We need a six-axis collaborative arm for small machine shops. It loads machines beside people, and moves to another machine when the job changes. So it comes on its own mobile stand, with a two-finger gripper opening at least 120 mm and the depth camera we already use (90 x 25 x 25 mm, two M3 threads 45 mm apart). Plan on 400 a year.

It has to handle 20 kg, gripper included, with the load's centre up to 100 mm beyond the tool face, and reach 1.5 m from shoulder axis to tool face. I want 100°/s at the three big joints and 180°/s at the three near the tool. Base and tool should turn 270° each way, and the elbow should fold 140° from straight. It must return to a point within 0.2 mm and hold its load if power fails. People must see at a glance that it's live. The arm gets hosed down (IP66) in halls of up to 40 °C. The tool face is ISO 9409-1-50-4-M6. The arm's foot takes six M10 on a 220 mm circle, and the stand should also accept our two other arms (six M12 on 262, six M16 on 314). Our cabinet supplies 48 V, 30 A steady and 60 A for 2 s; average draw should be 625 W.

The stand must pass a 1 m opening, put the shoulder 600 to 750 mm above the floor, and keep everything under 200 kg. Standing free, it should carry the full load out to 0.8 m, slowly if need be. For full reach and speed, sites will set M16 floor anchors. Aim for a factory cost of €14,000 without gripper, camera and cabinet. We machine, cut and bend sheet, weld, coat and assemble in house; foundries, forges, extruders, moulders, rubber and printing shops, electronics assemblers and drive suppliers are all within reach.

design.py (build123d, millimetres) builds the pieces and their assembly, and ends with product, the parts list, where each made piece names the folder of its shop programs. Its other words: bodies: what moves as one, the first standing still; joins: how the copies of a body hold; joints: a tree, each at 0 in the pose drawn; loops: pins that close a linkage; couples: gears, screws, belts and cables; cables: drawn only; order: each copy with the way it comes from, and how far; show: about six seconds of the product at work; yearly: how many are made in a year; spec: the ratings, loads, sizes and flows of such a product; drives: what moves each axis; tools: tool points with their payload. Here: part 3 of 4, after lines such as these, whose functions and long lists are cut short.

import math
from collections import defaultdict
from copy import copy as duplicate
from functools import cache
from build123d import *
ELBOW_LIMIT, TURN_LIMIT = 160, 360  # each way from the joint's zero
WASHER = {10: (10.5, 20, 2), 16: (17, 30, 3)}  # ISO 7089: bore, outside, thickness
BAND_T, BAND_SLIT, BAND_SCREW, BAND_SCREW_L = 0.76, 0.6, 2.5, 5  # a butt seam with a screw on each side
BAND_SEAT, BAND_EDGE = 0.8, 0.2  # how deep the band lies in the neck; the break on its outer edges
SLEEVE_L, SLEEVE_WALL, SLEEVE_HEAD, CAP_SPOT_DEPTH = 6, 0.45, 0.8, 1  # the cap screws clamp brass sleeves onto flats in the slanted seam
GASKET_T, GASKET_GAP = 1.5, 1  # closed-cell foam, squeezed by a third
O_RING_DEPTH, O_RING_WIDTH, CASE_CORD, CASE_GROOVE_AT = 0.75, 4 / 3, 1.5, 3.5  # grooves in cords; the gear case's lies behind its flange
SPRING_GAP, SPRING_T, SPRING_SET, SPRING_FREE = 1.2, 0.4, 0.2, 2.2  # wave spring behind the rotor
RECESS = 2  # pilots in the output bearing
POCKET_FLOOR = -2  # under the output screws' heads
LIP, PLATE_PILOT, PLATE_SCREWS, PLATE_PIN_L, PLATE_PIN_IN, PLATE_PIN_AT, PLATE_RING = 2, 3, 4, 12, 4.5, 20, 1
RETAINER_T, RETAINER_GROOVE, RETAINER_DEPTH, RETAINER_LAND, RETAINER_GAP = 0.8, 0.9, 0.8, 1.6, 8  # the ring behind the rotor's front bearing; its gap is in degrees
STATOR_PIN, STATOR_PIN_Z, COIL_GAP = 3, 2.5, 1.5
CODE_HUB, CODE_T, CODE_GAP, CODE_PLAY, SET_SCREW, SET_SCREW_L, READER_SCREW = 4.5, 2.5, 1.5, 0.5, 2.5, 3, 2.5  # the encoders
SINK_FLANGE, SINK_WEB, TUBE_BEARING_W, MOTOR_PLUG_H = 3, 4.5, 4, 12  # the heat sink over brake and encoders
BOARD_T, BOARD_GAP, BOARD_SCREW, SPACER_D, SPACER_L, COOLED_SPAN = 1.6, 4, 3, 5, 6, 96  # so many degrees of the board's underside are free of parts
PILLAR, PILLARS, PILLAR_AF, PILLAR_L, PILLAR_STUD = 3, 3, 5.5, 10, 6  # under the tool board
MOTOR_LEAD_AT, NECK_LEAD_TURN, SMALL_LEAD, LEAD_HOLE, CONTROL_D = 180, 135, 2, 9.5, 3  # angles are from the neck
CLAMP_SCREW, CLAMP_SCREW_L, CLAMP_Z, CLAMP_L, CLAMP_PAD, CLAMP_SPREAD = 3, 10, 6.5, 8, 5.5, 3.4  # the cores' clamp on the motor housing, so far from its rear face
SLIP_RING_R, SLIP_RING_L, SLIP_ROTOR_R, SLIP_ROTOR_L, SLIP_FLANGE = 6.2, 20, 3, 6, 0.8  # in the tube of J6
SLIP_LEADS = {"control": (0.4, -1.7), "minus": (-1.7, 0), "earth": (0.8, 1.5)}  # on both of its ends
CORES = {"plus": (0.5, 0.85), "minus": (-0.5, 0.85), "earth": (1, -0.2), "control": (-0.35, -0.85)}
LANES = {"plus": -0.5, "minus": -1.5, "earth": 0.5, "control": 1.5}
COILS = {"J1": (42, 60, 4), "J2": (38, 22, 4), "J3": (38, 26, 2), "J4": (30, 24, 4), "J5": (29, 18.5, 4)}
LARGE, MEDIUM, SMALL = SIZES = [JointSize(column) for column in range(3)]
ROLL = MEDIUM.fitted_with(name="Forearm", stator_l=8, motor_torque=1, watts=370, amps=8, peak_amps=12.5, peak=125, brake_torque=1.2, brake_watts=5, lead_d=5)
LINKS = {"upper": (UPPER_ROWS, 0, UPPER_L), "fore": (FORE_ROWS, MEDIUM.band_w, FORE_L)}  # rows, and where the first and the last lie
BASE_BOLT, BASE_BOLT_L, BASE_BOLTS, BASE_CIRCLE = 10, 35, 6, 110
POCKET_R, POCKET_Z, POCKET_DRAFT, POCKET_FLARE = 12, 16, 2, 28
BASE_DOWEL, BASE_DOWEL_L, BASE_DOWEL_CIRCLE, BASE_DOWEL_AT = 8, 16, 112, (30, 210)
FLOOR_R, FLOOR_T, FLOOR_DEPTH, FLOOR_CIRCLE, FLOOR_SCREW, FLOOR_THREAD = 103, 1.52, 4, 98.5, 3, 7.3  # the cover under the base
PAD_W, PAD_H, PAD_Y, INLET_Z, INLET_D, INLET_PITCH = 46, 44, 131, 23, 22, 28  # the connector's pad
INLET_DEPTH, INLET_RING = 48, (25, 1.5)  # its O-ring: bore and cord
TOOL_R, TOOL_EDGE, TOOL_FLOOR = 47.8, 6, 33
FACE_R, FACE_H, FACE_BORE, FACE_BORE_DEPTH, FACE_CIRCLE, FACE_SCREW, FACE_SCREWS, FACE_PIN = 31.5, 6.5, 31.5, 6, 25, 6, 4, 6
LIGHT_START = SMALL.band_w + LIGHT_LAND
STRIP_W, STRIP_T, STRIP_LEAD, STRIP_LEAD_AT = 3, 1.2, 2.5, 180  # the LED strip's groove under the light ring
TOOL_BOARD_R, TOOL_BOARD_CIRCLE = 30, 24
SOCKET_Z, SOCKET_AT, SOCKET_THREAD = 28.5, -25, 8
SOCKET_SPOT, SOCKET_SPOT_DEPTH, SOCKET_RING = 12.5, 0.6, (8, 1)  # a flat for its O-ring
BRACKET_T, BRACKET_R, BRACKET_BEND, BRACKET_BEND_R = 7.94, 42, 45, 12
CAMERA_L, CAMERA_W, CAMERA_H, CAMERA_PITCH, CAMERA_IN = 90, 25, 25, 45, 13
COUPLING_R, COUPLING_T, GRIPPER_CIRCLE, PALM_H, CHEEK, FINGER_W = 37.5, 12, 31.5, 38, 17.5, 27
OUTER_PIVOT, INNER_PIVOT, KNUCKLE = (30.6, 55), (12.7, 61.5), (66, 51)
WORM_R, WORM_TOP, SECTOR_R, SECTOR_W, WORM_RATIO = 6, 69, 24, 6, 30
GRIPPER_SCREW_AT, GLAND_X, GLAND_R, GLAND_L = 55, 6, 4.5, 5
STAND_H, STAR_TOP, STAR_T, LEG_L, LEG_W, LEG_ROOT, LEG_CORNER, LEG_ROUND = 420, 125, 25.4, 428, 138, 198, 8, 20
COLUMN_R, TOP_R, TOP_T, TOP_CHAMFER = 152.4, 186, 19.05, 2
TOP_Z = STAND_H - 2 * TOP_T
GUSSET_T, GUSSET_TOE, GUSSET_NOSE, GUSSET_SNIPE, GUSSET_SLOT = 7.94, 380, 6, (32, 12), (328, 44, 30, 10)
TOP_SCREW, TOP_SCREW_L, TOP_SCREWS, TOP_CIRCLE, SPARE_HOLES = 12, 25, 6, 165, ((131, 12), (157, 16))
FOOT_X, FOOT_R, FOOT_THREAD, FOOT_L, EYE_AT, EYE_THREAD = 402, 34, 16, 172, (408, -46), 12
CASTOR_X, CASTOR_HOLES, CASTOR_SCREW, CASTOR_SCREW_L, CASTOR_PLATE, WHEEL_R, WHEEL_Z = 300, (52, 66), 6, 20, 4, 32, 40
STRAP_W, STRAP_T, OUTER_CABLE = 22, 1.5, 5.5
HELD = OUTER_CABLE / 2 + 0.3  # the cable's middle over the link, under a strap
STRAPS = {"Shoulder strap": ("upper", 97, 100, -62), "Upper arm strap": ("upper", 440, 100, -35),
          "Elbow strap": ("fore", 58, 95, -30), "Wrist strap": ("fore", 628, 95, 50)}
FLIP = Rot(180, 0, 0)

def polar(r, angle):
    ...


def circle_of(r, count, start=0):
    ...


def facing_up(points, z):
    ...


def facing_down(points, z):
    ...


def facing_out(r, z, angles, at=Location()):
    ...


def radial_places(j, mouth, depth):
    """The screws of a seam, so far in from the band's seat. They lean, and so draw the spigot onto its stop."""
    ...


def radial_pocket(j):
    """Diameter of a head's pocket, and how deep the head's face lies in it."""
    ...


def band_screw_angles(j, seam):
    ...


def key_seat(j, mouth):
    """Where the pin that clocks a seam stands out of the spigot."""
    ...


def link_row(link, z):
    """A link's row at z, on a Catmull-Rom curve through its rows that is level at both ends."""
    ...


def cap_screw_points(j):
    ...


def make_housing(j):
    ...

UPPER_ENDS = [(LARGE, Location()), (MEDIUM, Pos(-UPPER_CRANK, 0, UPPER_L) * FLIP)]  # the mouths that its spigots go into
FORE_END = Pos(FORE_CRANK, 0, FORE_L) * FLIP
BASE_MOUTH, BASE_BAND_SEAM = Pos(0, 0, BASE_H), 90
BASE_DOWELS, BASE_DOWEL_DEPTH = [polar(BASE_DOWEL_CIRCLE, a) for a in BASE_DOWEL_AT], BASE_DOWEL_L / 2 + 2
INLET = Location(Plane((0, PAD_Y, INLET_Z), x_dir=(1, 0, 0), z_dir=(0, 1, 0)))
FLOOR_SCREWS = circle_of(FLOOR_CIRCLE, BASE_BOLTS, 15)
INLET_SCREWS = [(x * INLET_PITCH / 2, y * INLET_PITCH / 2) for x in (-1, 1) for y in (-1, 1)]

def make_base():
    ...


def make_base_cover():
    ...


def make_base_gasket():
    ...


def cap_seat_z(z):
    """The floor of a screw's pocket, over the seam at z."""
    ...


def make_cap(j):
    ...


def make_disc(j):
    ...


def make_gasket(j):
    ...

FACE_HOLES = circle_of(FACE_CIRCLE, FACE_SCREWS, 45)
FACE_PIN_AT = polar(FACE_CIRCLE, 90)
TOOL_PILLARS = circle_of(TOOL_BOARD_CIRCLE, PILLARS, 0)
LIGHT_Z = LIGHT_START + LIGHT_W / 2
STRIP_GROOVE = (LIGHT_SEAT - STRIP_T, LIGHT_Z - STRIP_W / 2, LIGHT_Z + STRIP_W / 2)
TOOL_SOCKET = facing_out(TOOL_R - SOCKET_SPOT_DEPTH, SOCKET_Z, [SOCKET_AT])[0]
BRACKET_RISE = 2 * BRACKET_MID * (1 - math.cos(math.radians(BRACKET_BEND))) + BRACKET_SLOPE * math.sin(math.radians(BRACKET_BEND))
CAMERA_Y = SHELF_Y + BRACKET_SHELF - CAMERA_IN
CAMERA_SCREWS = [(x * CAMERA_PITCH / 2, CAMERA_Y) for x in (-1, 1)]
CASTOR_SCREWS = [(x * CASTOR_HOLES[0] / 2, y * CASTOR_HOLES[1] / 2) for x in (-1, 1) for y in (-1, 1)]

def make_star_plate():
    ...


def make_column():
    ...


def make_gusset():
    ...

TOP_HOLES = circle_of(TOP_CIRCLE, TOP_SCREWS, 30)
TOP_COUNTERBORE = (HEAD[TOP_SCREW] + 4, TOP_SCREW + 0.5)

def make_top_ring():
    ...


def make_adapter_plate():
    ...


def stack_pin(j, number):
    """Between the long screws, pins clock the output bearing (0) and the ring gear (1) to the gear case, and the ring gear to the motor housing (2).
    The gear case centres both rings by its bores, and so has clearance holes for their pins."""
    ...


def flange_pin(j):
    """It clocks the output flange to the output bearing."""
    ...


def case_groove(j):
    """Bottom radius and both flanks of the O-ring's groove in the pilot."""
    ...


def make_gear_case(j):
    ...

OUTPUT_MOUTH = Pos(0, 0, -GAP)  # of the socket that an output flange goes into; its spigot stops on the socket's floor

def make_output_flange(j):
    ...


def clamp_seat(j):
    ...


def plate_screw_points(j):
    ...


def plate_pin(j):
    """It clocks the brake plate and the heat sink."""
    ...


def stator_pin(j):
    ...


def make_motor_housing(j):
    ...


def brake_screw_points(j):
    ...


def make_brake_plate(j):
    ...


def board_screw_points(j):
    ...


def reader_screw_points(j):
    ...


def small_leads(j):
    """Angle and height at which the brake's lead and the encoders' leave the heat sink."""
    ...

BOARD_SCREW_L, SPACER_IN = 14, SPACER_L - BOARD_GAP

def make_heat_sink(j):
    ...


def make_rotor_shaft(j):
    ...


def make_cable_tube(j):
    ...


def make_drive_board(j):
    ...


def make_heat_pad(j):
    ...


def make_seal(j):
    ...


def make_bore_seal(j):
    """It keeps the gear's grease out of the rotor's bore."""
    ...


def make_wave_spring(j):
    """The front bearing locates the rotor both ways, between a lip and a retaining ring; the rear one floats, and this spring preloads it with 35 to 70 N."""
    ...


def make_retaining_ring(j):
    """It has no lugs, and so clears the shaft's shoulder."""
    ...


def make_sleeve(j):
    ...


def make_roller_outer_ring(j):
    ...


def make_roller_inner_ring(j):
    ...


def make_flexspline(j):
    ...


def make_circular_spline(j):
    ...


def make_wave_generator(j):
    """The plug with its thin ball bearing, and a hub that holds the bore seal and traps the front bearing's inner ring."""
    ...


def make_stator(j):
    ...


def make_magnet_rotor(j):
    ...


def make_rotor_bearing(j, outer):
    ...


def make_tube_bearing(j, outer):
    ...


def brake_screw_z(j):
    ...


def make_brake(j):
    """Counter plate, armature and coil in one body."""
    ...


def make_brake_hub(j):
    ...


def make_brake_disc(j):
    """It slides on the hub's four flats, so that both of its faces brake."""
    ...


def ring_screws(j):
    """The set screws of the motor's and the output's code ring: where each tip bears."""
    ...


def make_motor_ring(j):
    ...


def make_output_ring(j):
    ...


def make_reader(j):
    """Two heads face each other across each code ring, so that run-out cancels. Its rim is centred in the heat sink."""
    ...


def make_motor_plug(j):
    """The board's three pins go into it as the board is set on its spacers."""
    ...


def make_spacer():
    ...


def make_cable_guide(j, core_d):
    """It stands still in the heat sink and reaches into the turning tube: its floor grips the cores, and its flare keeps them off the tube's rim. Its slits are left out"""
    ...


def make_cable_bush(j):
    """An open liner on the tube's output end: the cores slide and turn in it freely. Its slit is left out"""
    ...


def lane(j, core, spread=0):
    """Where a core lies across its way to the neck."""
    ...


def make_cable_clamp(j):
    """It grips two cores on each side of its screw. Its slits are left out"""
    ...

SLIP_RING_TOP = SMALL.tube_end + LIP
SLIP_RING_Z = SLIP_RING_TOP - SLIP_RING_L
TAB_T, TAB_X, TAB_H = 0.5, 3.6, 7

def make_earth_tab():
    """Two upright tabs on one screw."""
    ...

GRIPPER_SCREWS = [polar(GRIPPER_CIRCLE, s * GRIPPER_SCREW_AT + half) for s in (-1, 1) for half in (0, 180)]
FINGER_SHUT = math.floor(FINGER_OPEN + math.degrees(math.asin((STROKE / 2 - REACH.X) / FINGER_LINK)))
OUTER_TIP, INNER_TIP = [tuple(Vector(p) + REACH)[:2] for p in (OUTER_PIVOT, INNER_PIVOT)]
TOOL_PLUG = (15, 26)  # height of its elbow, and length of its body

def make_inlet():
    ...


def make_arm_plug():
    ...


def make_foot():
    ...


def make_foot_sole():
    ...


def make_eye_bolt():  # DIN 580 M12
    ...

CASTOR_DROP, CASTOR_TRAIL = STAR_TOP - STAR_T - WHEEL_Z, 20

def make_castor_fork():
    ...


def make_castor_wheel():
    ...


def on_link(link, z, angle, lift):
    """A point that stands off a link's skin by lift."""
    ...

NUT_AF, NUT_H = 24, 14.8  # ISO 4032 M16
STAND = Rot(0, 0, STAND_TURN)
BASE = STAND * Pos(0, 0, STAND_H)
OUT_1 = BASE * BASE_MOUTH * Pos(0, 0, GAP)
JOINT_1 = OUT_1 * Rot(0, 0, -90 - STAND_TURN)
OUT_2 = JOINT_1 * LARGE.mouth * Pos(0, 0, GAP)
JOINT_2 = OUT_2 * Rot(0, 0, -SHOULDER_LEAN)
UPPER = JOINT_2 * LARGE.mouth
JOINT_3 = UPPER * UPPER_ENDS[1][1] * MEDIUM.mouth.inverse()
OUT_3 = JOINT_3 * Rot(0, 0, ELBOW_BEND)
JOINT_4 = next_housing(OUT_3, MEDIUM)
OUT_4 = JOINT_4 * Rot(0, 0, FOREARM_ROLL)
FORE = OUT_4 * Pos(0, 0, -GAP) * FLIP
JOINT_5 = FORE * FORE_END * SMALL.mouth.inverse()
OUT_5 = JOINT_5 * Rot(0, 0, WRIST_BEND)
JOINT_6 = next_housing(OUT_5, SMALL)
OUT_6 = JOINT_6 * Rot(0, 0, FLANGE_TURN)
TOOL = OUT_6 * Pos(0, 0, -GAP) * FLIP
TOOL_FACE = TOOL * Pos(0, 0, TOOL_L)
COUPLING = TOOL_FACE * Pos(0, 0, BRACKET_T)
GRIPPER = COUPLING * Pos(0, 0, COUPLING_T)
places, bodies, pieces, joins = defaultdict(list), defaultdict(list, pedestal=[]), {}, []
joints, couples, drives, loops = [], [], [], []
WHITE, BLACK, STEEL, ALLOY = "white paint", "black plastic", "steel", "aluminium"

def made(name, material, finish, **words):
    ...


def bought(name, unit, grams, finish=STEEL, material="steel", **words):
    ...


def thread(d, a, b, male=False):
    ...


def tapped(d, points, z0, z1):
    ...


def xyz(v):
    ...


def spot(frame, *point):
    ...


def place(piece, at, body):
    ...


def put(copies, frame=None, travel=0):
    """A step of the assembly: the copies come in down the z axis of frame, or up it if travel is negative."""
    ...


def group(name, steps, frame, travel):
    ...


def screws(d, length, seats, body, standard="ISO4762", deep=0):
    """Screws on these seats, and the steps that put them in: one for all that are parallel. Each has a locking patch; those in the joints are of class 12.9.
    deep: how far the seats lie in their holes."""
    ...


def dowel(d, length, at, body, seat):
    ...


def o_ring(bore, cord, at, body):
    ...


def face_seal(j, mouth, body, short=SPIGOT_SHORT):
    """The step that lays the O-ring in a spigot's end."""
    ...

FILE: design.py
def pin(d, length, at, out, body, seat):
    """The step that presses a pin into the face at, until it stands out so far."""
    return put(dowel(d, length, at * Pos(0, 0, out - length), body, seat), at, length + 2)


def key_pin(j, mouth, body, spigot):
    return pin(j.key, j.key_l, key_seat(j, mouth), j.key_l / 2, body, spigot)


def connector_seal(size, at, body):
    """The step that lays the O-ring in a connector's flange."""
    return put(o_ring(*size, at * Pos(0, 0, O_RING_DEPTH * size[1] / 2), body), at, -15)


def board_screws(length, seats, body):
    """A board's screws; the first holds the earth tab."""
    bought("Earth tab", "double earth terminal M3, tabs 4.8", 0.4, "tin", "brass")
    return [put(place("Earth tab", seats[0], body), seats[0], 10), *screws(BOARD_SCREW, length, [seats[0] * Pos(0, 0, TAB_T), *seats[1:]], body)]


def hinge(name, on, moves, frame, limits=None):
    joints.append({"name": name, "type": "hinge", "on": on, "moves": moves, "at": xyz(frame.position), "axis": xyz(frame.z_axis.direction), **({"range": limits} if limits else {})})


GRAMS = dict(seal=(65, 32, 9), outer=(1250, 490, 175), inner=(1400, 550, 155), spline=(990, 370, 85), cup=(450, 190, 65), plug=(950, 330, 95),
             stator=(1450, 720, 240), rotor=(560, 240, 85), brake=(520, 380, 85), disc=(15, 15, 3), hub=(60, 40, 14), motor_ring=(32, 34, 9), output_ring=(12, 13, 5),
             reader=(14, 14, 5), ball=(110, 27, 18), tube_ball=(8, 7, 3.5), bore_seal=(3, 2.5, 1), spring=(1.2, 0.9, 0.6), sleeve=(0.4, 0.3, 0.25), retainer=(4.4, 2.7, 1.4))


def motor_and_brake(j, grams):
    motor = f"frameless servo motor {2 * j.stator_r:g} x {j.stator_l}, 48 V {j.watts} W, {j.motor_torque} N m at {j.amps} A, {j.peak_amps} A peak, back EMF {j.emf} V at {j.rpm} rpm"
    brake = f"spring-applied brake {j.brake_torque} N m, 48 V {j.brake_watts} W, disc sliding on its hub"
    bought(f"{j.name} stator", motor, grams["stator"], "copper")
    bought(f"{j.name} magnet rotor", motor, grams["rotor"], "blackened steel")
    bought(f"{j.name} brake", brake, grams["brake"], "blackened steel")
    bought(f"{j.name} brake disc", brake, grams["disc"], "brown plastic", "phenolic laminate")
    bought(f"{j.name} brake hub", brake, grams["hub"])


for k, j in enumerate(SIZES):
    size, grams = j.name, {key: row[k] for key, row in GRAMS.items()}
    made(f"{size} housing", "aluminium A356", WHITE)
    made(f"{size} cap", "PC-ABS", "white plastic")
    made(f"{size} disc", "PC-ABS", "#135fb0 plastic")
    made(f"{size} gasket", "foam", "grey rubber")  # closed-cell EPDM
    made(f"{size} band", "stainless steel 304", "stainless steel", flexible=True)
    for part, alloy in (("gear case", "7075-T6"), ("output flange", "7075-T6"), ("motor housing", "6061-T6"), ("brake plate", "6061-T6"), ("heat sink", "6061-T6")):
        made(f"{size} {part}", f"aluminium {alloy}", ALLOY)
    for part in ("rotor shaft", "cable tube"):
        made(f"{size} {part}", "alloy steel 42CrMo4", STEEL)
    gear = f"strain wave reducer, high-torque cup set size {j.gear_size}, {j.ratio}:1, {j.cup_l + RECESS} long"
    roller = f"crossed roller bearing {2 * j.gear_bore:g} x {2 * j.gear_r:g} x {j.roller_w}, raceway {2 * j.race_r:g}, {j.rollers} rollers of {j.roller_d}, C0 {j.static_kn:.0f} kN, tilting moment {j.tilting} N m"
    encoder = f"dual absolute ring encoder {2 * j.code_r}, two heads a ring, counts the output's turns without a battery, 3.3 V"
    motor_screw, output_screw = [[thread(SET_SCREW, (r + length, 0, z), (r, 0, z))] for r, z, length in ring_screws(j)]
    bought(f"{size} seal", f"lip seal {2 * j.seal_r:g} x {2 * j.gear_r:g} x {j.seal_w}, NBR", grams["seal"], "black rubber", "rubber NBR")
    bought(f"{size} bore seal", f"lip seal {2 * j.tube_r:g} x {2 * j.tube_seat_r:g} x {j.bore_seal_w}, NBR", grams["bore_seal"], "black rubber", "rubber NBR")
    bought(f"{size} wave spring", f"wave spring washer for bearing {j.bearing}, free height {SPRING_FREE}", grams["spring"], STEEL, "spring steel", flexible=True)
    bought(f"{size} retaining ring", f"single-turn retaining ring for bore {2 * j.bearing_r:g}, {RETAINER_T} thick, without lugs", grams["retainer"], STEEL, "spring steel", flexible=True)
    bought(f"{size} cable bush", f"slit snap bush for bore {2 * j.tube_bore:g}, open", 1, "white plastic", "PA6")
    bought(f"{size} sleeve", f"flanged compression limiter M{j.cap_screw} x {SLEEVE_L}, knurled", grams["sleeve"], "brass", "brass")
    bought(f"{size} roller outer ring", roller, grams["outer"])
    bought(f"{size} roller inner ring", roller, grams["inner"])
    bought(f"{size} circular spline", gear, grams["spline"])
    bought(f"{size} flexspline", gear, grams["cup"], threads=tapped(j.out_screw, circle_of(j.out_circle, j.out_screws), j.cup_z - RECESS, j.cup_z - RECESS + j.boss_t))
    bought(f"{size} wave generator", gear, grams["plug"])
    motor_and_brake(j, grams)
    bought(f"{size} motor encoder ring", encoder, grams["motor_ring"], ALLOY, ALLOY, threads=motor_screw)
    bought(f"{size} output encoder ring", encoder, grams["output_ring"], ALLOY, ALLOY, threads=output_screw)
    bought(f"{size} encoder reader", encoder, grams["reader"], "green plastic", "FR4")
    ball = f"deep groove ball bearing {j.bearing} 2RS, {2 * j.journal_r:g} x {2 * j.bearing_r:g} x {j.bearing_w}"
    thin = f"deep groove ball bearing {j.tube_bearing} 2RS, {2 * j.tube_r:g} x {2 * j.tube_seat_r:g} x {TUBE_BEARING_W}"
    for ring, share in (("inner", 0.35), ("outer", 0.65)):
        bought(f"{size} bearing {ring} ring", ball, round(share * grams["ball"]))
        bought(f"{size} tube bearing {ring} ring", thin, round(share * grams["tube_ball"], 1))
motor_and_brake(ROLL, {key: row[1] for key, row in GRAMS.items()} | dict(stator=330, rotor=75))
for name in ("Drive board", "Forearm drive board", "Wrist drive board", "Tool board"):
    made(name, "FR4", "green plastic")
for name in ("Heat pad", "Wrist heat pad"):
    made(name, "silicone", "grey rubber")  # soft gap filler, 6 W/m K, self-adhesive on one face
bought("Motor plug", f"three-pole plug with {LARGE.motor_pin} mm contacts, keyed, 50 A, 90 A peak", 9, "yellow plastic", "PA6")
bought("Wrist motor plug", f"three-pole plug with {SMALL.motor_pin} mm contacts, keyed, 15 A", 3, "yellow plastic", "PA6")
bought("Board spacer", f"round spacer {SPACER_D} x 3.2 x {SPACER_L}", 0.6, "brass", "brass")
# The guide at the rear of each joint's tube, with the diameter of the power and earth cores in it; J6 has a slip ring there
GUIDES = {"J1": ("Large", LARGE.core_d), "J2": ("Large", LARGE.core_d), "J3": ("Medium", MEDIUM.core_d), "J4": ("Forearm", SMALL.core_d), "J5": ("Small", SMALL.core_d)}
for size, core_d in GUIDES.values():
    bought(f"{size} cable guide", f"slit sleeve grommet with flare, for four cores of {core_d:g} and {CONTROL_D}", 2, "black rubber", "rubber EPDM")
for j in SIZES:
    bought(f"{j.name} cable clamp", f"screw-down cable clamp M{CLAMP_SCREW}, {j.lane_x - j.gear_r:g} high to the cores, for four cores of {j.core_d:g} and {CONTROL_D}", 1.5, BLACK, "PA6")
for part, grams in (("stator", 6), ("rotor", 2)):
    bought(f"Slip ring {part}", f"capsule slip ring {2 * SLIP_RING_R:g} x {SLIP_RING_L} with flange, 12 ways of 2 A, gold contacts", grams, BLACK, "PA6")
bought("Slip ring grommet", f"plain grommet {2 * SLIP_ROTOR_R:g} x {2 * SMALL.tube_bore:g}", 0.6, "black rubber", "rubber EPDM")
for name in ("Base", "Upper arm", "Forearm"):
    made(name, "aluminium A356", WHITE)
for name in ("Star plate", "Column", "Gusset", "Top ring", "Adapter plate"):
    made(name, "mild steel S235", WHITE)
made("Tool flange", "aluminium 6061-T6", ALLOY)
made("Base cover", "aluminium 5052-H32", ALLOY)
made("Base gasket", "foam", "grey rubber")
made("Light ring", "acrylic", "#35e6dc plastic")
made("Camera bracket", "aluminium 5052-H32", ALLOY)


def slip_ring(frame, out, case, output, sink, tube):
    stator, rotor, grommet = place("Slip ring stator", frame, case), place("Slip ring rotor", out, output), place("Slip ring grommet", out, output)
    joins.extend([[stator, sink, "glue"], [grommet, rotor, "press"], [grommet, tube, "press"]])
    return group("slip ring", [put([stator, rotor]), put(grommet, frame, -SLIP_ROTOR_L - 2)], frame, 50)


def joint_module(name, j, frame, out, parent, child, limit, speed):
    """One joint with its drive. Gives the steps that build it, and those that close its cap."""
    drive = ROLL if name == "J4" else j
    turned = name in ("J1", "J2")  # these two stand on their outputs
    case, output, rotor = (child, parent, f"{name} rotor") if turned else (parent, child, f"{name} rotor")
    on = lambda body, at: lambda part, shift=Location(), size=j: place(f"{size.name} {part}", at * shift, body)
    fixed, driven, spun = on(case, frame), on(output, out), on(rotor, frame)
    seats = lambda places_: [frame * at for at in places_]
    housing, gear_case, motor_housing, plate = fixed("housing"), fixed("gear case"), fixed("motor housing"), fixed("brake plate")
    stator, seal, shaft, magnets = fixed("stator", size=drive), fixed("seal"), spun("rotor shaft"), spun("magnet rotor", size=drive)
    cup, plug, flange, tube = driven("flexspline"), spun("wave generator"), driven("output flange"), driven("cable tube")
    disc, hub, motor_ring, output_ring = spun("brake disc", size=drive), spun("brake hub", size=drive), spun("motor encoder ring"), driven("output encoder ring")
    bore_seal, spring, sink = spun("bore seal"), fixed("wave spring"), fixed("heat sink")
    case_ring = o_ring(j.case_ring, CASE_CORD, frame * Pos(0, 0, sum(case_groove(j)[1:]) / 2), case)
    front, rear = [(spun("bearing inner ring", Pos(0, 0, z)), fixed("bearing outer ring", Pos(0, 0, z))) for z in (j.front_bearing_z, j.rear_bearing_z)]
    steady = driven("tube bearing inner ring", Pos(0, 0, j.tube_bearing_z)), fixed("tube bearing outer ring", Pos(0, 0, j.tube_bearing_z))
    board, pad, lead = ("Wrist drive board", "Wrist heat pad", "Wrist motor plug") if j is SMALL else ("Forearm drive board" if name == "J4" else "Drive board", "Heat pad", "Motor plug")
    motor_plug = place(lead, frame * Pos(*polar(j.motor_port, MOTOR_LEAD_AT), j.sink_z), case)
    heat_pad = place(pad, frame * Pos(0, 0, (j.plinth_z + j.board_z - j.heat_pad_t) / 2), case)
    spacers = [place("Board spacer", at, case) for at in seats(facing_up(board_screw_points(j), j.sink_z - SPACER_IN))]
    bush = driven("cable bush")
    if name in GUIDES:
        guide = place(f"{GUIDES[name][0]} cable guide", frame, case)
        joins.append([guide, sink, "press"])
        guiding = [put(guide, frame, 40)]
    else:
        guiding = slip_ring(frame, out, case, output, sink, tube)
    joins.extend([[stator, motor_housing, "glue"], [magnets, shaft, "glue"], [plug, shaft, "glue"], [hub, shaft, "glue"], [front[0], shaft, "press"], [rear[0], shaft, "press"],
                  [bore_seal, plug, "press"], [seal, gear_case, "press"], [tube, flange, "glue"], [steady[1], sink, "glue"],
                  [motor_plug, sink, "glue"], [heat_pad, sink, "glue"], [bush, tube, "press"], *[[spacer, sink, "glue"] for spacer in spacers]])
    clock = lambda at, body, seat: pin(j.dowel, j.dowel_l, at, j.dowel_l / 2, body, seat)
    (motor_tip, motor_tip_z, motor_hole), (output_tip, output_tip_z, _) = ring_screws(j)
    rotor_steps = [put(shaft), put(magnets, frame, 90), put(rear, frame, 55)]
    motor_steps = [  # the rotor is pressed into its front bearing, whose inner ring is backed from the gear's side
        put(motor_housing), put(front, frame, j.plate_z - j.motor_z), {"put": [fixed("retaining ring")], "in_place": "opened"},
        pin(STATOR_PIN, j.stator_pin_l, frame * stator_pin(j), -0.2, case, motor_housing), put(stator, frame, j.plate_z - j.room_z),
        pin(j.plate_screw, PLATE_PIN_L, frame * Pos(*plate_pin(j), j.plate_z), PLATE_PIN_L - PLATE_PIN_IN, case, motor_housing),
        clock(frame * Pos(*stack_pin(j, 2), j.motor_z) * FLIP, case, motor_housing), *group(f"{name} rotor", rotor_steps, frame, j.plate_z - j.shaft_z + 2),
        *group(f"{name} plate", [put(plate), put(spring, frame, -20)], frame, 55), put(hub, frame, 35), put([fixed("brake", size=drive), disc], frame, 35),
        *screws(j.brake_screw, j.brake_screw_l, seats(facing_up(brake_screw_points(j), brake_screw_z(j))), case, deep=7),
        put(motor_ring, frame, 10), *screws(SET_SCREW, SET_SCREW_L, seats(facing_out(motor_tip + SET_SCREW_L, motor_tip_z, [0])), rotor, "ISO4026", motor_hole),
        put(plug, frame, -j.teeth_w - 4), put(bore_seal, frame, -6)]
    outer_ring, ring_gear = fixed("roller outer ring"), fixed("circular spline")
    bearing_steps = [put([outer_ring, driven("roller inner ring")]), clock(frame * Pos(*stack_pin(j, 0), j.cup_z), case, outer_ring)]
    set_steps = [put([cup, ring_gear]), clock(frame * Pos(*stack_pin(j, 1), j.spline_z) * FLIP, case, ring_gear)]
    # The O-ring is stretched over the pilot into its groove, and the gear is greased before it is closed
    gear_steps = [put(gear_case), {"put": [case_ring], "in_place": "opened"},
                  *group(f"{name} output bearing", bearing_steps, frame, -j.cup_z - j.dowel_l), *group(f"{name} gear set", set_steps, frame, j.cup_l + 10)]
    flange_steps = [put(flange), clock(out * Pos(*flange_pin(j), j.roller_z + RECESS), output, flange), face_seal(j, out * OUTPUT_MOUTH, output, 0)]
    sink_steps = [put(sink), put(steady, frame, -50), put(fixed("encoder reader"), frame, -45), put(spacers, frame, 10),
                  *screws(READER_SCREW, 5, seats(facing_down(reader_screw_points(j), j.reader_z)), case, deep=35)]
    cartridge = [
        *motor_steps, *group(f"{name} gear", gear_steps, frame, -j.teeth_w - 10),
        *screws(j.stack_screw, j.stack_screw_l, seats(facing_down(circle_of(j.stack_circle, j.stack_screws), j.roller_z + j.stack_screw + 0.5)), case),
        put(seal, frame, -j.seal_w - 2), *group(f"{name} flange", flange_steps, frame, -j.roller_z - 10),
        *screws(j.out_screw, j.out_screw_l, [out * at for at in facing_down(circle_of(j.out_circle, j.out_screws), POCKET_FLOOR)], output),
        put(tube, frame, j.tube_end + 6), put(output_ring, frame, 15), *screws(SET_SCREW, SET_SCREW_L, facing_out(output_tip + SET_SCREW_L, output_tip_z, [0], out), output, "ISO4026"),
        *group(f"{name} heat sink", sink_steps, frame, 50), *screws(j.plate_screw, j.plate_screw_l, seats(facing_up(plate_screw_points(j), j.brake_z + SINK_FLANGE)), case),
        put(motor_plug, frame * Rot(0, 0, MOTOR_LEAD_AT) * Rot(0, 90, 0), 15), put(heat_pad, frame, 10),
        put(place(board, frame * Pos(0, 0, j.board_z), case), frame, 10), *board_screws(BOARD_SCREW_L, seats(facing_up(board_screw_points(j), j.board_top)), case)]
    steps = [put(housing), put(dowel(j.dowel, j.dowel_l, frame * Pos(*polar(j.case_circle, j.dowel_at), j.seat_z - j.dowel), case, housing), frame, -20),
             *group(f"{name} cartridge", cartridge, frame, -j.board_z - 25),
             *screws(j.case_screw, j.case_screw_l, seats(facing_down(circle_of(j.case_circle, j.case_screws), j.flange_z)), case),
             key_pin(j, out * OUTPUT_MOUTH, output, flange), *guiding, put(bush, frame, -30), put(fixed("cable clamp", clamp_seat(j)), frame * j.mouth, j.neck_x - j.gear_r + 2),
             *screws(CLAMP_SCREW, CLAMP_SCREW_L, [frame * clamp_seat(j) * Pos(0, 0, CLAMP_PAD)], case)]
    cap, badge = fixed("cap"), fixed("disc", j.top)
    sleeves = [fixed("sleeve", Pos(x, y, z - CAP_SPOT_DEPTH)) for x, y, z in cap_screw_points(j)]
    joins.extend([[badge, cap, "glue"], *[[sleeve, cap, "press"] for sleeve in sleeves]])
    closing = [put(fixed("gasket", j.seam * Pos(0, 0, (GASKET_GAP - GASKET_T) / 2)), frame, 60), *group(f"{name} cap", [put(cap), put(sleeves, frame, 50)], frame, 70),
               *screws(j.cap_screw, j.cap_screw_l, [frame * Pos(x, y, cap_seat_z(z) + SLEEVE_HEAD) for x, y, z in cap_screw_points(j)], case), put(badge, frame * j.top, 10)]
    closing[-2]["travel"] = 70
    posed = round((out.inverse() * frame if turned else frame.inverse() * out).orientation.Z)
    hinge(name, parent, child, frame, [-limit - posed, limit - posed])
    hinge(rotor, case, rotor, frame)
    couples.append({"follows": rotor, "drive": name, "ratio": j.ratio if turned else -j.ratio, "between": [plug, cup], "unit": True})
    drives.append({"joint": name, "by": [stator, magnets], "rated": drive.rated, "peak": drive.peak, "speed": speed, "brake": True})
    return steps, closing


def seam(j, mouth, body, band_at=None):
    """The leaning screws of a socket, and the band over them. Tightened to 10, 7 and 4 kN they press the spigot onto its stop with 55, 29 and 12 kN.
    So the seam gapes at 1900, 760 and 215 N m of bending, and slips at 1600, 620 and 185 N m of torque; the pin fixes the joint's zero."""
    band_at, sunk = j.band_seam if band_at is None else band_at, radial_pocket(j)[1]
    steps = screws(j.radial, j.radial_l, radial_places(j, mouth, sunk), body, "ISO10642", sunk)
    steps.append({"put": [place(f"{j.name} band", mouth * Rot(0, 0, band_at), body)], "in_place": "opened"})
    heads = facing_out(j.neck_r - BAND_SEAT + BAND_T, -j.band_w / 2, band_screw_angles(j, band_at), mouth)
    return steps + screws(BAND_SCREW, BAND_SCREW_L, heads, body, "ISO7380")

def pedestal():
    """Fillet welds all round, coated after welding."""
    legs = [STAND * Rot(0, 0, a) for a in (0, 90, 180, 270)]
    star, column = place("Star plate", STAND * Pos(0, 0, STAR_TOP - STAR_T), "pedestal"), place("Column", STAND * Pos(0, 0, STAR_TOP), "pedestal")
    ring = place("Top ring", STAND * Pos(0, 0, TOP_Z), "pedestal")
    gussets = [place("Gusset", leg * Pos(0, GUSSET_T / 2, STAR_TOP) * Rot(90, 0, 0), "pedestal") for leg in legs]
    joins.extend([[column, star, "weld"], [ring, column, "weld"], *[[gusset, other, "weld"] for gusset in gussets for other in (star, column, ring)]])
    steps = [put(star), put(column, STAND, 20), put(ring, STAND, 20), *[put(gusset, leg * Rot(0, 90, 0), 60) for gusset, leg in zip(gussets, legs)]]
    foot = "levelling foot M16, 68 across, with non-slip sole"
    bought("Levelling foot", foot, 410, "zinc steel", threads=[thread(FOOT_THREAD, (0, 0, 30), (0, 0, FOOT_L), True)])
    bought("Foot sole", foot, 13, "black rubber", "rubber NBR")
    bought("Eye bolt", "eye bolt DIN 580 M12", 180, "zinc steel", threads=[thread(EYE_THREAD, (0, 0, 0), (0, 0, -20.5), True)])
    bought("Castor fork", "castor, wheel 64, plate 68 x 82", 330, "zinc steel")
    bought("Castor wheel", "castor, wheel 64, plate 68 x 82", 110, BLACK, "PA6")
    pieces["Nut M16"] = {"bought": "ISO4032 M16", "finish": "zinc steel"}
    for leg in legs:
        under = leg * Pos(CASTOR_X, 0, STAR_TOP - STAR_T)
        steps.append(put([place("Castor fork", under, "pedestal"), place("Castor wheel", under * Pos(CASTOR_TRAIL, 0, -CASTOR_DROP) * Rot(90, 0, 0), "pedestal")], STAND, -20))
        steps += screws(CASTOR_SCREW, CASTOR_SCREW_L, [under * at for at in facing_down(CASTOR_SCREWS, -CASTOR_PLATE)], "pedestal")
    pieces["Washer M16"] = {"bought": "ISO7089 M16", "finish": "zinc steel"}
    washer, underside = WASHER[FOOT_THREAD][2], STAR_TOP - STAR_T
    on_foot = lambda piece, leg, z: place(piece, leg * Pos(FOOT_X, 0, z) * Rot(0, 0, 30), "pedestal")
    for number, leg in enumerate(legs, 1):
        foot_steps = [put([on_foot("Levelling foot", leg, 0), on_foot("Foot sole", leg, 0)]), put(on_foot("Nut M16", leg, underside - washer - NUT_H), STAND, 95),
                      put(on_foot("Washer M16", leg, underside - washer), STAND, 80)]
        steps += [*group(f"foot {number}", foot_steps, STAND, -80), put(on_foot("Washer M16", leg, STAR_TOP), STAND, 55), put(on_foot("Nut M16", leg, STAR_TOP + washer), STAND, 55)]
    steps.append(put(place("Eye bolt", STAND * Pos(*EYE_AT, STAR_TOP), "pedestal"), STAND, 25))
    adapter = place("Adapter plate", STAND * Pos(0, 0, TOP_Z + TOP_T), "pedestal")
    steps += [put(adapter, STAND, 20), *screws(TOP_SCREW, TOP_SCREW_L, [STAND * at for at in facing_up(TOP_HOLES, STAND_H - TOP_COUNTERBORE[1])], "pedestal")]
    steps.append(put([dowel(BASE_DOWEL, BASE_DOWEL_L, BASE * Pos(*at, -BASE_DOWEL_L / 2), "pedestal", adapter) for at in BASE_DOWELS], STAND, 20))
    floor = FLOOR_DEPTH - FLOOR_T
    closed = [put(place("Base", BASE, "pedestal")), put(place("Base gasket", BASE * Pos(0, 0, FLOOR_DEPTH + (GASKET_GAP - GASKET_T) / 2), "pedestal"), BASE, -10),
              put(place("Base cover", BASE * Pos(0, 0, floor), "pedestal"), BASE, -10), *screws(FLOOR_SCREW, 8, [BASE * at for at in facing_down(FLOOR_SCREWS, floor)], "pedestal", "ISO7380")]
    pieces["Washer M10"] = {"bought": "ISO7089 M10", "finish": "zinc steel"}
    seats = [BASE * at for at in facing_up(circle_of(BASE_CIRCLE, BASE_BOLTS), POCKET_Z)]
    steps += [*group("base", closed, STAND, 20), put([place("Washer M10", at, "pedestal") for at in seats], STAND, 40),
              *screws(BASE_BOLT, BASE_BOLT_L, [at * Pos(0, 0, WASHER[BASE_BOLT][2]) for at in seats], "pedestal")]
    connector = "hybrid power and data connector M23, 48 V 30 A and four signal pins, earth on its shell, keyed, IP67, with cable clamp and angled plug"
    bought("Base inlet", connector, 70, "zinc steel")
    bought("Arm plug", connector, 210, "light grey paint", "zinc")
    inlet = BASE * INLET
    steps += [*group("inlet", [put(place("Base inlet", inlet, "pedestal")), connector_seal(INLET_RING, inlet, "pedestal")], inlet, 15), *screws(3, 10, [inlet * at for at in facing_up(INLET_SCREWS, 3)], "pedestal")]
    return steps + [put(place("Arm plug", inlet, "pedestal"), inlet, 15)]


def tool_flange():
    flange, ring, board = place("Tool flange", TOOL, "flange"), place("Light ring", TOOL * Pos(0, 0, LIGHT_START), "flange"), TOOL_BOARD
    strip = place("LED strip", TOOL, "flange")
    bought("LED strip", "self-adhesive LED strip 3 wide, 24 V 2 W", 3, "white plastic", "PET", flexible=True)
    joins.extend([[ring, flange, "glue"], [strip, flange, "glue"]])
    connector = "sensor connector M8, 8 pins, keyed, IP67, with angled plug"
    bought("Tool socket", connector, 6, threads=[{**thread(SOCKET_THREAD, (0, 0, 0), (0, 0, -9), True), "pitch": 1}])
    bought("Tool plug", connector, 12, BLACK, "PA6")
    bought("Pillar", f"hexagon spacer M3 x {PILLAR_L}, male and female, stud {PILLAR_STUD}", 2.4, "brass", "brass",
           threads=[thread(PILLAR, (0, 0, 0), (0, 0, -PILLAR_STUD), True), thread(PILLAR, (0, 0, PILLAR_L), (0, 0, PILLAR_L - 7))])
    jack = TOOL * TOOL_SOCKET
    return [put(flange), {"put": [strip], "in_place": "wound"}, put(ring, TOOL, -20),
            *group("tool socket", [put(place("Tool socket", jack, "flange")), connector_seal(SOCKET_RING, jack, "flange")], jack, 12),
            put([place("Pillar", TOOL * at, "flange") for at in facing_down(TOOL_PILLARS, TOOL_FLOOR)], board, PILLAR_STUD + 2), put(place("Tool board", board, "flange"), board, 30),
            *board_screws(6, [TOOL * at for at in facing_down(TOOL_PILLARS, TOOL_FLOOR - PILLAR_L - BOARD_T)], "flange")]


def hand():
    unit = "two-finger servo gripper, motor with worm gearbox, stroke 140, 24 V 24 W"
    bought("Gripper coupling", "gripper coupling ISO 9409-1-50-4-M6", 130, "black paint", ALLOY, threads=tapped(5, GRIPPER_SCREWS, COUPLING_T, 0))
    for part, grams in (("palm", 560), ("worm", 25), ("outer link", 75), ("inner link", 40), ("fingertip", 40)):
        bought(f"Gripper {part}", unit, grams, "black paint", ALLOY)
    bought("Splitter", "Y cable connector M8", 14, BLACK, "TPU")
    bought("Camera", "depth camera 90 x 25 x 25, USB 5 V", 72, ALLOY, ALLOY, threads=tapped(3, [(x, 0) for x, _ in CAMERA_SCREWS], 0, 6))
    palm, worm = place("Gripper palm", GRIPPER, "flange"), place("Gripper worm", GRIPPER, "gripper worm")
    parts, outer = [palm, worm], {}
    hinge("gripper worm", "flange", "gripper worm", GRIPPER)
    for side, finger in (("near", GRIPPER), ("far", GRIPPER * Rot(0, 0, 180))):
        pivot = lambda point: finger * Pos(point[0], 0, point[1]) * Rot(90, 0, 0)
        outer[side] = place("Gripper outer link", finger, f"{side} finger")
        parts += [outer[side], place("Gripper inner link", finger, f"{side} inner link"), place("Gripper fingertip", finger, f"{side} fingertip")]
        hinge(f"{side} finger", "flange", f"{side} finger", pivot(OUTER_PIVOT), [0, FINGER_SHUT] if side == "near" else None)
        hinge(f"{side} inner link", "flange", f"{side} inner link", pivot(INNER_PIVOT))
        hinge(f"{side} fingertip", f"{side} finger", f"{side} fingertip", pivot(OUTER_TIP))
        loops.append({"between": [f"{side} inner link", f"{side} fingertip"], "at": xyz(pivot(INNER_TIP).position), "axis": xyz(pivot(INNER_TIP).z_axis.direction)})
    couples.append({"follows": "gripper worm", "drive": "near finger", "ratio": WORM_RATIO, "between": [worm, outer["near"]], "unit": True})
    couples.append({"follows": "far finger", "drive": "gripper worm", "ratio": 1 / WORM_RATIO, "between": [outer["far"], worm], "unit": True})
    # The gripper's own motor is inside the palm and turns the worm, which locks itself
    drives.append({"joint": "near finger", "by": [palm, worm], "rated": 12, "peak": 24, "speed": 70, "brake": False})
    shelf = TOOL_FACE * Pos(0, 0, -BRACKET_RISE)
    bracket = [put(place("Camera bracket", TOOL_FACE, "flange")), put(place("Camera", shelf * Pos(0, CAMERA_Y, BRACKET_T), "flange"), TOOL, 10),
               *screws(3, 12, [shelf * at for at in facing_down(CAMERA_SCREWS, 0)], "flange")]
    return [put(dowel(FACE_PIN, 20, TOOL_FACE * Pos(*FACE_PIN_AT, -7), "flange", "Tool flange-1"), TOOL, 10), *group("camera", bracket, TOOL, 20),
            put(place("Gripper coupling", COUPLING, "flange"), TOOL, 20), *screws(FACE_SCREW, 20, [COUPLING * at for at in facing_up(FACE_HOLES, COUPLING_T - FACE_SCREW - 0.5)], "flange"),
            put(parts, TOOL, 20), *screws(5, 40, [GRIPPER * at for at in facing_up(GRIPPER_SCREWS, PALM_H - 6)], "flange"),
            put(place("Tool plug", TOOL * TOOL_SOCKET, "flange"), TOOL * TOOL_SOCKET, 12), put(place("Splitter", SPLITTER, "flange"), SPLITTER, 10)]


TOOL_BOARD = TOOL * Pos(0, 0, TOOL_FLOOR - PILLAR_L) * FLIP
SPLITTER = COUPLING * Pos(8, -84, 42) * Rot(16, 0, 0)
AXES = [("J1", LARGE, JOINT_1, OUT_1, "pedestal", "shoulder", TURN_LIMIT, 125), ("J2", LARGE, JOINT_2, OUT_2, "shoulder", "upper arm", TURN_LIMIT, 125),
        ("J3", MEDIUM, JOINT_3, OUT_3, "upper arm", "elbow", ELBOW_LIMIT, 150), ("J4", MEDIUM, JOINT_4, OUT_4, "elbow", "forearm", TURN_LIMIT, 210),
        ("J5", SMALL, JOINT_5, OUT_5, "forearm", "wrist", TURN_LIMIT, 210), ("J6", SMALL, JOINT_6, OUT_6, "wrist", "flange", TURN_LIMIT, 210)]
order = pedestal()
(J1, J2, J3, J4, J5, J6), caps = zip(*[joint_module(*axis) for axis in AXES])
upper_arm = [put(place("Upper arm", UPPER, "upper arm")), *[step for j, mouth in UPPER_ENDS for step in (face_seal(j, UPPER * mouth, "upper arm"), key_pin(j, UPPER * mouth, "upper arm", "Upper arm-1"))]]
shoulder = [*J1, *group("J2 and upper arm", [*J2, *group("upper arm", upper_arm, UPPER, 30), *seam(LARGE, UPPER, "upper arm")], JOINT_2, 30),
            *seam(LARGE, JOINT_1 * LARGE.mouth, "shoulder")]
order += [*group("shoulder", shoulder, JOINT_1, 30), *seam(LARGE, BASE * BASE_MOUTH, "pedestal", BASE_BAND_SEAM),
          *group("J3", J3, UPPER, 25), *seam(MEDIUM, JOINT_3 * MEDIUM.mouth, "upper arm"),
          *group("J4", J4, JOINT_3, -25), *seam(MEDIUM, JOINT_4 * MEDIUM.mouth, "elbow"),
          put(place("Forearm", FORE, "forearm"), FORE, 25), *seam(MEDIUM, FORE * FLIP, "forearm"), face_seal(SMALL, FORE * FORE_END, "forearm"), key_pin(SMALL, FORE * FORE_END, "forearm", "Forearm-1"),
          *group("J5", J5, FORE, 18), *seam(SMALL, JOINT_5 * SMALL.mouth, "forearm"),
          *group("J6", J6, JOINT_5, -18), *seam(SMALL, JOINT_6 * SMALL.mouth, "wrist"),
          *group("tool flange", tool_flange(), TOOL, 18), *seam(SMALL, TOOL * FLIP, "flange"),
          *[step for closing in caps for step in closing], *hand()]
for name, (link, *_) in STRAPS.items():
    frame, body, carrier = (UPPER, "upper arm", "Upper arm-1") if link == "upper" else (FORE, "forearm", "Forearm-1")
    bought(name, "hook-and-loop strap 22 wide, with buckle", 14, "black fabric", "fabric")
    order.append({"put": [place(name, frame, body)], "in_place": "wound"})
    joins.append([f"{name}-1", carrier, "tie"])  # drawn tight through its buckle and closed on its own hooks


# ================================================================ cables
CORE_COLOURS = {"plus": "red rubber", "minus": "blue rubber", "earth": "yellow rubber", "control": "green rubber"}
PLUG_Z, SMALL_PLUG_Z = 4.2, 2.2  # the middles of the power plugs and of the others over their board
EARTH_LANE = [(11, 35), (11, 14)]  # the earth core's way round the power socket
BEND, COIL_STEP = 3.15, 45  # a bend's radius in diameters, and the degrees between a coil's points
COIL_DROP, FORE_COIL_OUT, FORE_COIL_DEPTH = 5, 20, 54  # how far a coil ends over its way out; where the cores leave that of J4


def cable(d, corners, finish):
    """A cable along straight runs between (body, point) corners, bent round each at a little over three diameters. A point on a curve has its tangent as a third item."""
    through = [[corners[0][0], xyz(corners[0][1]), xyz((corners[1][1] - corners[0][1]).normalized())]]
    for (_, a, *_), (body, b, *tangent), (_, c, *_) in zip(corners, corners[1:], corners[2:]):
        before, after = (b - a).normalized(), (c - b).normalized()
        reach = BEND * d * math.tan(math.radians(before.get_angle(after)) / 2)
        if tangent:
            points = [(b, tangent[0] * math.copysign(1, tangent[0].dot(after)))]
        else:
            points = [(b, before + after)] if reach < 2 else [(b - before * reach, before), (b + after * reach, after)]
        for point, way in points:
            if (point - Vector(through[-1][1])).length > 0.5:
                through.append([body, xyz(point), xyz(way.normalized())])
    if (corners[-1][1] - Vector(through[-1][1])).length > 0.5:
        through.append([corners[-1][0], xyz(corners[-1][1]), xyz((corners[-1][1] - corners[-2][1]).normalized())])
    return {"d": d, "finish": finish, "through": through}


def slack_cable(d, points, finish="black rubber"):
    """A cable that hangs in a smooth curve through (body, point)."""
    ends = [points[0], *points, points[-1]]
    way = lambda a, b, c: ((b - a).normalized() if a != b else Vector()) + ((c - b).normalized() if c != b else Vector())
    return {"d": d, "finish": finish, "through": [[body, xyz(b), xyz(way(a, b, c).normalized())] for (_, a), (body, b), (_, c) in zip(ends, points, ends[2:])]}


def sides(number):
    name, j, frame, out, parent, child, *_ = AXES[number - 1]
    return (j, frame, out, child, parent) if number < 3 else (j, frame, out, parent, child)


def earth_tab(j, side):
    x, y = board_screw_points(j)[0]
    return x + side * TAB_X, y, j.board_top + TAB_H


def neck_plug(j, core, reach):
    """A point on a core's way from the board's flat to its plug, which lies along a chord."""
    x, y = polar(reach, math.copysign(NECK_LEAD_TURN, LANES[core]))
    return j.neck_port + x, lane(j, core) / abs(math.cos(math.radians(NECK_LEAD_TURN))) + y


def over_board(number, core, x, y):
    """From a board's inner plug to the point over the tube where the core goes down."""
    j, frame, _, case, _ = sides(number)
    end = earth_tab(j, -1) if core == "earth" else (x, math.copysign(j.tube_port, CORES[core][1]), j.board_top + PLUG_Z)
    return [(case, spot(frame, *p, end[2])) for p in (end[:2], *EARTH_LANE * (core == "earth" and j is not SMALL), (x, y))]


def clockwise(body, frame, r, start, end, z0, z1):
    """Points with their tangents along a helix about the frame's z axis."""
    steps, fall = math.ceil((start - end) / COIL_STEP), (z1 - z0) / math.radians(start - end)
    places_ = [frame * Rot(0, 0, start + (end - start) * k / steps) * Pos(r, 0, z0 + (z1 - z0) * k / steps) for k in range(steps + 1)]
    return [(body, at.position, spot(at, 0, -r, fall) - at.position) for at in places_]


def through_tube(number, core, d, way_out):
    """Through the guide, which grips it, and loose through tube and bush into the coil, where the four cores lie side by side.
    The coil ends in a half turn at the origin of way_out, heading along its x axis."""
    j, frame, _, case, output = sides(number)
    (mean, depth, turns), (x, y), way_out = COILS[f"J{number}"], [c * j.lay for c in CORES[core]], frame.inverse() * way_out
    first, own = [math.degrees(math.atan2(*CORES[name][::-1])) for name in ("minus", core)]
    last = first - 360 * turns - (first - way_out.orientation.Z + 90) % 360
    height = lambda angle: -depth + (way_out.position.Z + COIL_DROP + depth) * (first - angle) / (first - last)
    across, start = lane(LARGE if number < 4 else SMALL, core), math.hypot(x, y) + BEND * d
    r = mean - across
    entry = (r ** 2 - start ** 2) / (2 * r)  # the radius of the arc that leads from the tube out to the coil
    joined = own - math.degrees(math.atan2(entry, start))
    return [*over_board(number, core, x, y), (case, spot(frame, x, y, j.code_z - 10)), (output, spot(frame, x, y, 10)), (output, spot(frame, x, y, height(own))),
            *clockwise(output, frame * Rot(0, 0, own) * Pos(start, -entry), entry, 90, joined - own, height(own), height(joined))[:-1],
            *clockwise(output, frame, r, joined, last, height(joined), height(last))[:-1],
            *clockwise(output, frame * way_out * Pos(0, -mean / 2), mean / 2 - across, 270, 90, COIL_DROP, 0)]


def through_clamp(number, core):
    """From a board's outer plug down past its flat, and through the clamp on the motor housing."""
    j, frame, _, case, _ = sides(number)
    (x, y), spread = neck_plug(j, core, 0), lane(j, core, CLAMP_SPREAD)
    end = earth_tab(j, 1) if core == "earth" else (*neck_plug(j, core, 3.4 * max(j.core_d, CONTROL_D * (core == "control"))), j.board_top + PLUG_Z)
    corners = [end, (x, y, end[2]), (x, y, j.sink_z - 12), (j.lane_x, spread, j.brake_z + SINK_FLANGE + 2)]
    return [*[(case, spot(frame, *p)) for p in corners], *[(case, spot(frame, j.lane_x, spread, j.clamp_z + way * CLAMP_L / 2), frame.z_axis.direction) for way in (1, -1)]]


def through_neck(number, core):
    """On from the clamp and out through the neck."""
    j, frame, _, case, _ = sides(number)
    return [*through_clamp(number, core), *[(case, spot(frame, x, lane(j, core, CLAMP_SPREAD), j.neck_z)) for x in (j.lane_x, j.neck_x)]]


def toward_clamp(number):
    """The way out of the coil that lies in this joint's neck."""
    j, frame, *_ = sides(number)
    return frame * j.mouth * Pos(0, 0, j.lane_x - j.neck_x)


def along_link(link, frame, body, across, twist):
    """The cores lie loose in the link, side by side."""
    stations = [(k / 6 * LINKS[link][2], polar(across, 90 + twist * (1 - k / 6))) for k in range(1, 6)]
    return [(body, spot(frame, link_row(link, z)[0] + x, y, z)) for z, (x, y) in stations]


cables = []
TOWARD_INLET, INTO_FOREARM = BASE * Pos(0, 0, INLET_Z) * Rot(0, 0, 90), OUT_4 * Pos(0, 0, -FORE_COIL_DEPTH)
for core, finish in CORE_COLOURS.items():
    thick, thin = (CONTROL_D, CONTROL_D) if core == "control" else (LARGE.core_d, SMALL.core_d)
    inlet, forearm = ("pedestal", spot(TOWARD_INLET, PAD_Y - 12, -lane(LARGE, core), 0)), ("forearm", spot(INTO_FOREARM, FORE_COIL_OUT, -lane(SMALL, core), 0))
    cables += [cable(thick, [inlet, *through_tube(1, core, thick, TOWARD_INLET)[::-1]], finish),
               cable(thick, through_clamp(1, core) + through_tube(2, core, thick, toward_clamp(1))[::-1], finish),
               cable(thick, through_neck(2, core) + along_link("upper", UPPER, "upper arm", lane(LARGE, core, CLAMP_SPREAD), 180) + through_neck(3, core)[::-1], finish),
               cable(thick, through_tube(3, core, thick, toward_clamp(4)) + through_clamp(4, core)[::-1], finish),
               cable(thin, [*through_tube(4, core, thin, INTO_FOREARM), forearm, *along_link("fore", FORE, "forearm", lane(SMALL, core, CLAMP_SPREAD), 0), *through_neck(5, core)[::-1]], finish),
               cable(thin, through_tube(5, core, thin, toward_clamp(6)) + through_clamp(6, core)[::-1], finish)]
for core, (x, y) in SLIP_LEADS.items():
    end = (TOOL_BOARD_CIRCLE - TAB_X, 0, BOARD_T + TAB_H) if core == "earth" else (x, -SMALL.tube_port, BOARD_T + SMALL_PLUG_Z)
    cables += [cable(SMALL_LEAD, [*over_board(6, core, x, y), ("wrist", spot(JOINT_6, x, y, SLIP_RING_TOP))], CORE_COLOURS[core]),
               cable(SMALL_LEAD, [("flange", p) for p in (spot(OUT_6, x, y, SLIP_RING_Z - SLIP_ROTOR_L), spot(TOOL_BOARD, x, y, end[2]), spot(TOOL_BOARD, *end))], CORE_COLOURS[core])]
for number in range(1, 7):
    j, frame, _, case, _ = sides(number)
    j = ROLL if number == 4 else j
    lead = ((j.lead_circle, j.stator_z + j.stator_l + j.winding), (j.lead_circle, j.brake_z), (j.motor_port, j.sink_z - MOTOR_PLUG_H))
    cables.append(cable(j.lead_d, [(case, spot(frame, *polar(r, MOTOR_LEAD_AT), z)) for r, z in lead], "orange rubber"))
    loop, top = j.board_r + 3, j.board_top + SMALL_PLUG_Z
    for (angle, z), start, finish in zip(small_leads(j), ((j.brake_r, 0), (j.sink_bore - 2, 2.4)), ("brown rubber", "grey rubber")):
        way = [(start[0], z + start[1]), (loop, z + start[1] / 4), (loop, top), (loop - 6.5, top)]
        cables.append(cable(SMALL_LEAD, [(case, spot(frame, *polar(r, angle), height)) for r, height in way], finish))
cables.append(cable(2.5, [("flange", spot(TOOL * TOOL_SOCKET, 0, 0, -9)), ("flange", spot(TOOL, *polar(14, SOCKET_AT), SOCKET_Z))], "grey rubber"))
cables.append(cable(1.5, [("flange", spot(TOOL, *polar(r, STRIP_LEAD_AT), z)) for r, z in ((STRIP_GROOVE[0], LIGHT_Z), (SMALL.ledge_r - 1, LIGHT_Z), (TOOL_BOARD_CIRCLE, TOOL_FLOOR - PILLAR_L - BOARD_T - SMALL_PLUG_Z))], "grey rubber"))
tool_lead = [spot(TOOL * TOOL_SOCKET, 0, -y, TOOL_PLUG[0]) for y in (TOOL_PLUG[1], TOOL_PLUG[1] + 8)] + [spot(COUPLING, 28, -70, 4)]
gripper_lead = [spot(COUPLING, GLAND_X, -y, z) for y, z in ((COUPLING_R + GLAND_L, COUPLING_T / 2), (48, COUPLING_T / 2), (66, 14))]
for lead, x, finish in ((tool_lead, 2.4, "grey rubber"), (gripper_lead, -2.4, "black rubber")):
    cables.append(slack_cable(4.5, [("flange", point) for point in (*lead, spot(SPLITTER, x, 0, -12), spot(SPLITTER, x, 0, 0))], finish))
outer = [("pedestal", spot(STAND, *p)) for p in ((170, 430, 3.6), (225, 300, 3.6), (212, 190, 70), (196, 110, 260), (192, 60, 410), (160, 15, 500), (125, -70, 600))]
outer += [("upper arm", spot(UPPER, *on_link("upper", z, STRAPS["Shoulder strap"][2], lift))) for z, lift in ((40, 16), (80, HELD), (114, HELD), (270, 4), (423, HELD), (457, HELD))]
outer += [("elbow", spot(JOINT_4, *p)) for p in ((150, 105, 150), (115, 35, 195), (95, -55, 165), (45, -88, 70))]
outer += [("forearm", spot(FORE, *on_link("fore", z, STRAPS["Elbow strap"][2], lift))) for z, lift in ((5, 6), (42, HELD), (74, HELD + 0.5), (200, 4.5), (340, 4.5), (480, 4.5), (612, HELD), (644, HELD))]
outer += [("wrist", spot(JOINT_5, *p)) for p in ((10, 58, 45), (-45, 46, 55), (-63, -5, 58), (-38, -52, 52), (5, -60, 10))]
outer += [("flange", spot(TOOL_FACE, *p)) for p in ((20, 58, -42), (-25, 64, -26), (-66, 88, -10), (-64, CAMERA_Y, BRACKET_T - BRACKET_RISE + 12), (-CAMERA_L / 2, CAMERA_Y, BRACKET_T - BRACKET_RISE + 12))]
cables.append(slack_cable(OUTER_CABLE, outer))

# ================================================================ assembly
if __name__ == "__main__":
    assembly = Compound(children=[
        *[at * make_star_plate() for at in places["Star plate"]],  # Star plate
        *[at * make_column() for at in places["Column"]],  # Column
        *[at * make_top_ring() for at in places["Top ring"]],  # Top ring
        *[at * make_gusset() for at in places["Gusset"]],  # Gusset
        *[at * make_castor_fork() for at in places["Castor fork"]],  # Castor fork
        *[at * make_castor_wheel() for at in places["Castor wheel"]],  # Castor wheel
        *[at * make_foot() for at in places["Levelling foot"]],  # Levelling foot
        *[at * make_foot_sole() for at in places["Foot sole"]],  # Foot sole
        *[at * make_eye_bolt() for at in places["Eye bolt"]],  # Eye bolt
        *[at * make_adapter_plate() for at in places["Adapter plate"]],  # Adapter plate
        *[at * make_base() for at in places["Base"]],  # Base
        *[at * make_base_gasket() for at in places["Base gasket"]],  # Base gasket
        *[at * make_base_cover() for at in places["Base cover"]],  # Base cover
        *[at * make_inlet() for at in places["Base inlet"]],  # Base inlet
        *[at * make_arm_plug() for at in places["Arm plug"]],  # Arm plug
        *[at * make_housing(LARGE) for at in places["Large housing"]],  # Large housing
        *[at * make_gear_case(LARGE) for at in places["Large gear case"]],  # Large gear case
        *[at * make_motor_housing(LARGE) for at in places["Large motor housing"]],  # Large motor housing
        *[at * make_brake_plate(LARGE) for at in places["Large brake plate"]],  # Large brake plate
        *[at * make_stator(LARGE) for at in places["Large stator"]],  # Large stator
        *[at * make_seal(LARGE) for at in places["Large seal"]],  # Large seal
        *[at * make_rotor_shaft(LARGE) for at in places["Large rotor shaft"]],  # Large rotor shaft
        *[at * make_magnet_rotor(LARGE) for at in places["Large magnet rotor"]],  # Large magnet rotor
        *[at * make_flexspline(LARGE) for at in places["Large flexspline"]],  # Large flexspline
        *[at * make_wave_generator(LARGE) for at in places["Large wave generator"]],  # Large wave generator
        *[at * make_output_flange(LARGE) for at in places["Large output flange"]],  # Large output flange
        *[at * make_cable_tube(LARGE) for at in places["Large cable tube"]],  # Large cable tube
        *[at * make_brake_disc(LARGE) for at in places["Large brake disc"]],  # Large brake disc
        *[at * make_brake_hub(LARGE) for at in places["Large brake hub"]],  # Large brake hub
        *[at * make_motor_ring(LARGE) for at in places["Large motor encoder ring"]],  # Large motor encoder ring
        *[at * make_output_ring(LARGE) for at in places["Large output encoder ring"]],  # Large output encoder ring
        *[at * make_bore_seal(LARGE) for at in places["Large bore seal"]],  # Large bore seal
        *[at * make_wave_spring(LARGE) for at in places["Large wave spring"]],  # Large wave spring
        *[at * make_retaining_ring(LARGE) for at in places["Large retaining ring"]],  # Large retaining ring
        *[at * make_heat_sink(LARGE) for at in places["Large heat sink"]],  # Large heat sink
        *[at * make_rotor_bearing(LARGE, outer=False) for at in places["Large bearing inner ring"]],  # Large bearing inner ring
        *[at * make_rotor_bearing(LARGE, outer=True) for at in places["Large bearing outer ring"]],  # Large bearing outer ring
        *[at * make_tube_bearing(LARGE, outer=False) for at in places["Large tube bearing inner ring"]],  # Large tube bearing inner ring
        *[at * make_tube_bearing(LARGE, outer=True) for at in places["Large tube bearing outer ring"]],  # Large tube bearing outer ring
        *[at * make_motor_plug(LARGE) for at in places["Motor plug"]],  # Motor plug
        *[at * make_spacer() for at in places["Board spacer"]],  # Board spacer
        *[at * make_cable_guide(LARGE, LARGE.core_d) for at in places["Large cable guide"]],  # Large cable guide
        *[at * make_cable_bush(LARGE) for at in places["Large cable bush"]],  # Large cable bush
        *[at * make_cable_clamp(LARGE) for at in places["Large cable clamp"]],  # Large cable clamp
        *[at * make_brake(LARGE) for at in places["Large brake"]],  # Large brake
        *[at * make_roller_outer_ring(LARGE) for at in places["Large roller outer ring"]],  # Large roller outer ring
        *[at * make_roller_inner_ring(LARGE) for at in places["Large roller inner ring"]],  # Large roller inner ring
        *[at * make_circular_spline(LARGE) for at in places["Large circular spline"]],  # Large circular spline
        *[at * make_reader(LARGE) for at in places["Large encoder reader"]],  # Large encoder reader
        *[at * make_heat_pad(LARGE) for at in places["Heat pad"]],  # Heat pad
        *[at * make_drive_board(LARGE) for at in places["Drive board"]],  # Drive board
        *[at * make_earth_tab() for at in places["Earth tab"]],  # Earth tab
        *[at * make_cap(LARGE) for at in places["Large cap"]],  # Large cap
        *[at * make_disc(LARGE) for at in places["Large disc"]],  # Large disc
        *[at * make_sleeve(LARGE) for at in places["Large sleeve"]],  # Large sleeve
        *[at * make_gasket(LARGE) for at in places["Large gasket"]],  # Large gasket
        *[at * make_housing(MEDIUM) for at in places["Medium housing"]],  # Medium housing
        *[at * make_gear_case(MEDIUM) for at in places["Medium gear case"]],  # Medium gear case
        *[at * make_motor_housing(MEDIUM) for at in places["Medium motor housing"]],  # Medium motor housing
        *[at * make_brake_plate(MEDIUM) for at in places["Medium brake plate"]],  # Medium brake plate
        *[at * make_stator(MEDIUM) for at in places["Medium stator"]],  # Medium stator
        *[at * make_seal(MEDIUM) for at in places["Medium seal"]],  # Medium seal
        *[at * make_rotor_shaft(MEDIUM) for at in places["Medium rotor shaft"]],  # Medium rotor shaft
        *[at * make_magnet_rotor(MEDIUM) for at in places["Medium magnet rotor"]],  # Medium magnet rotor
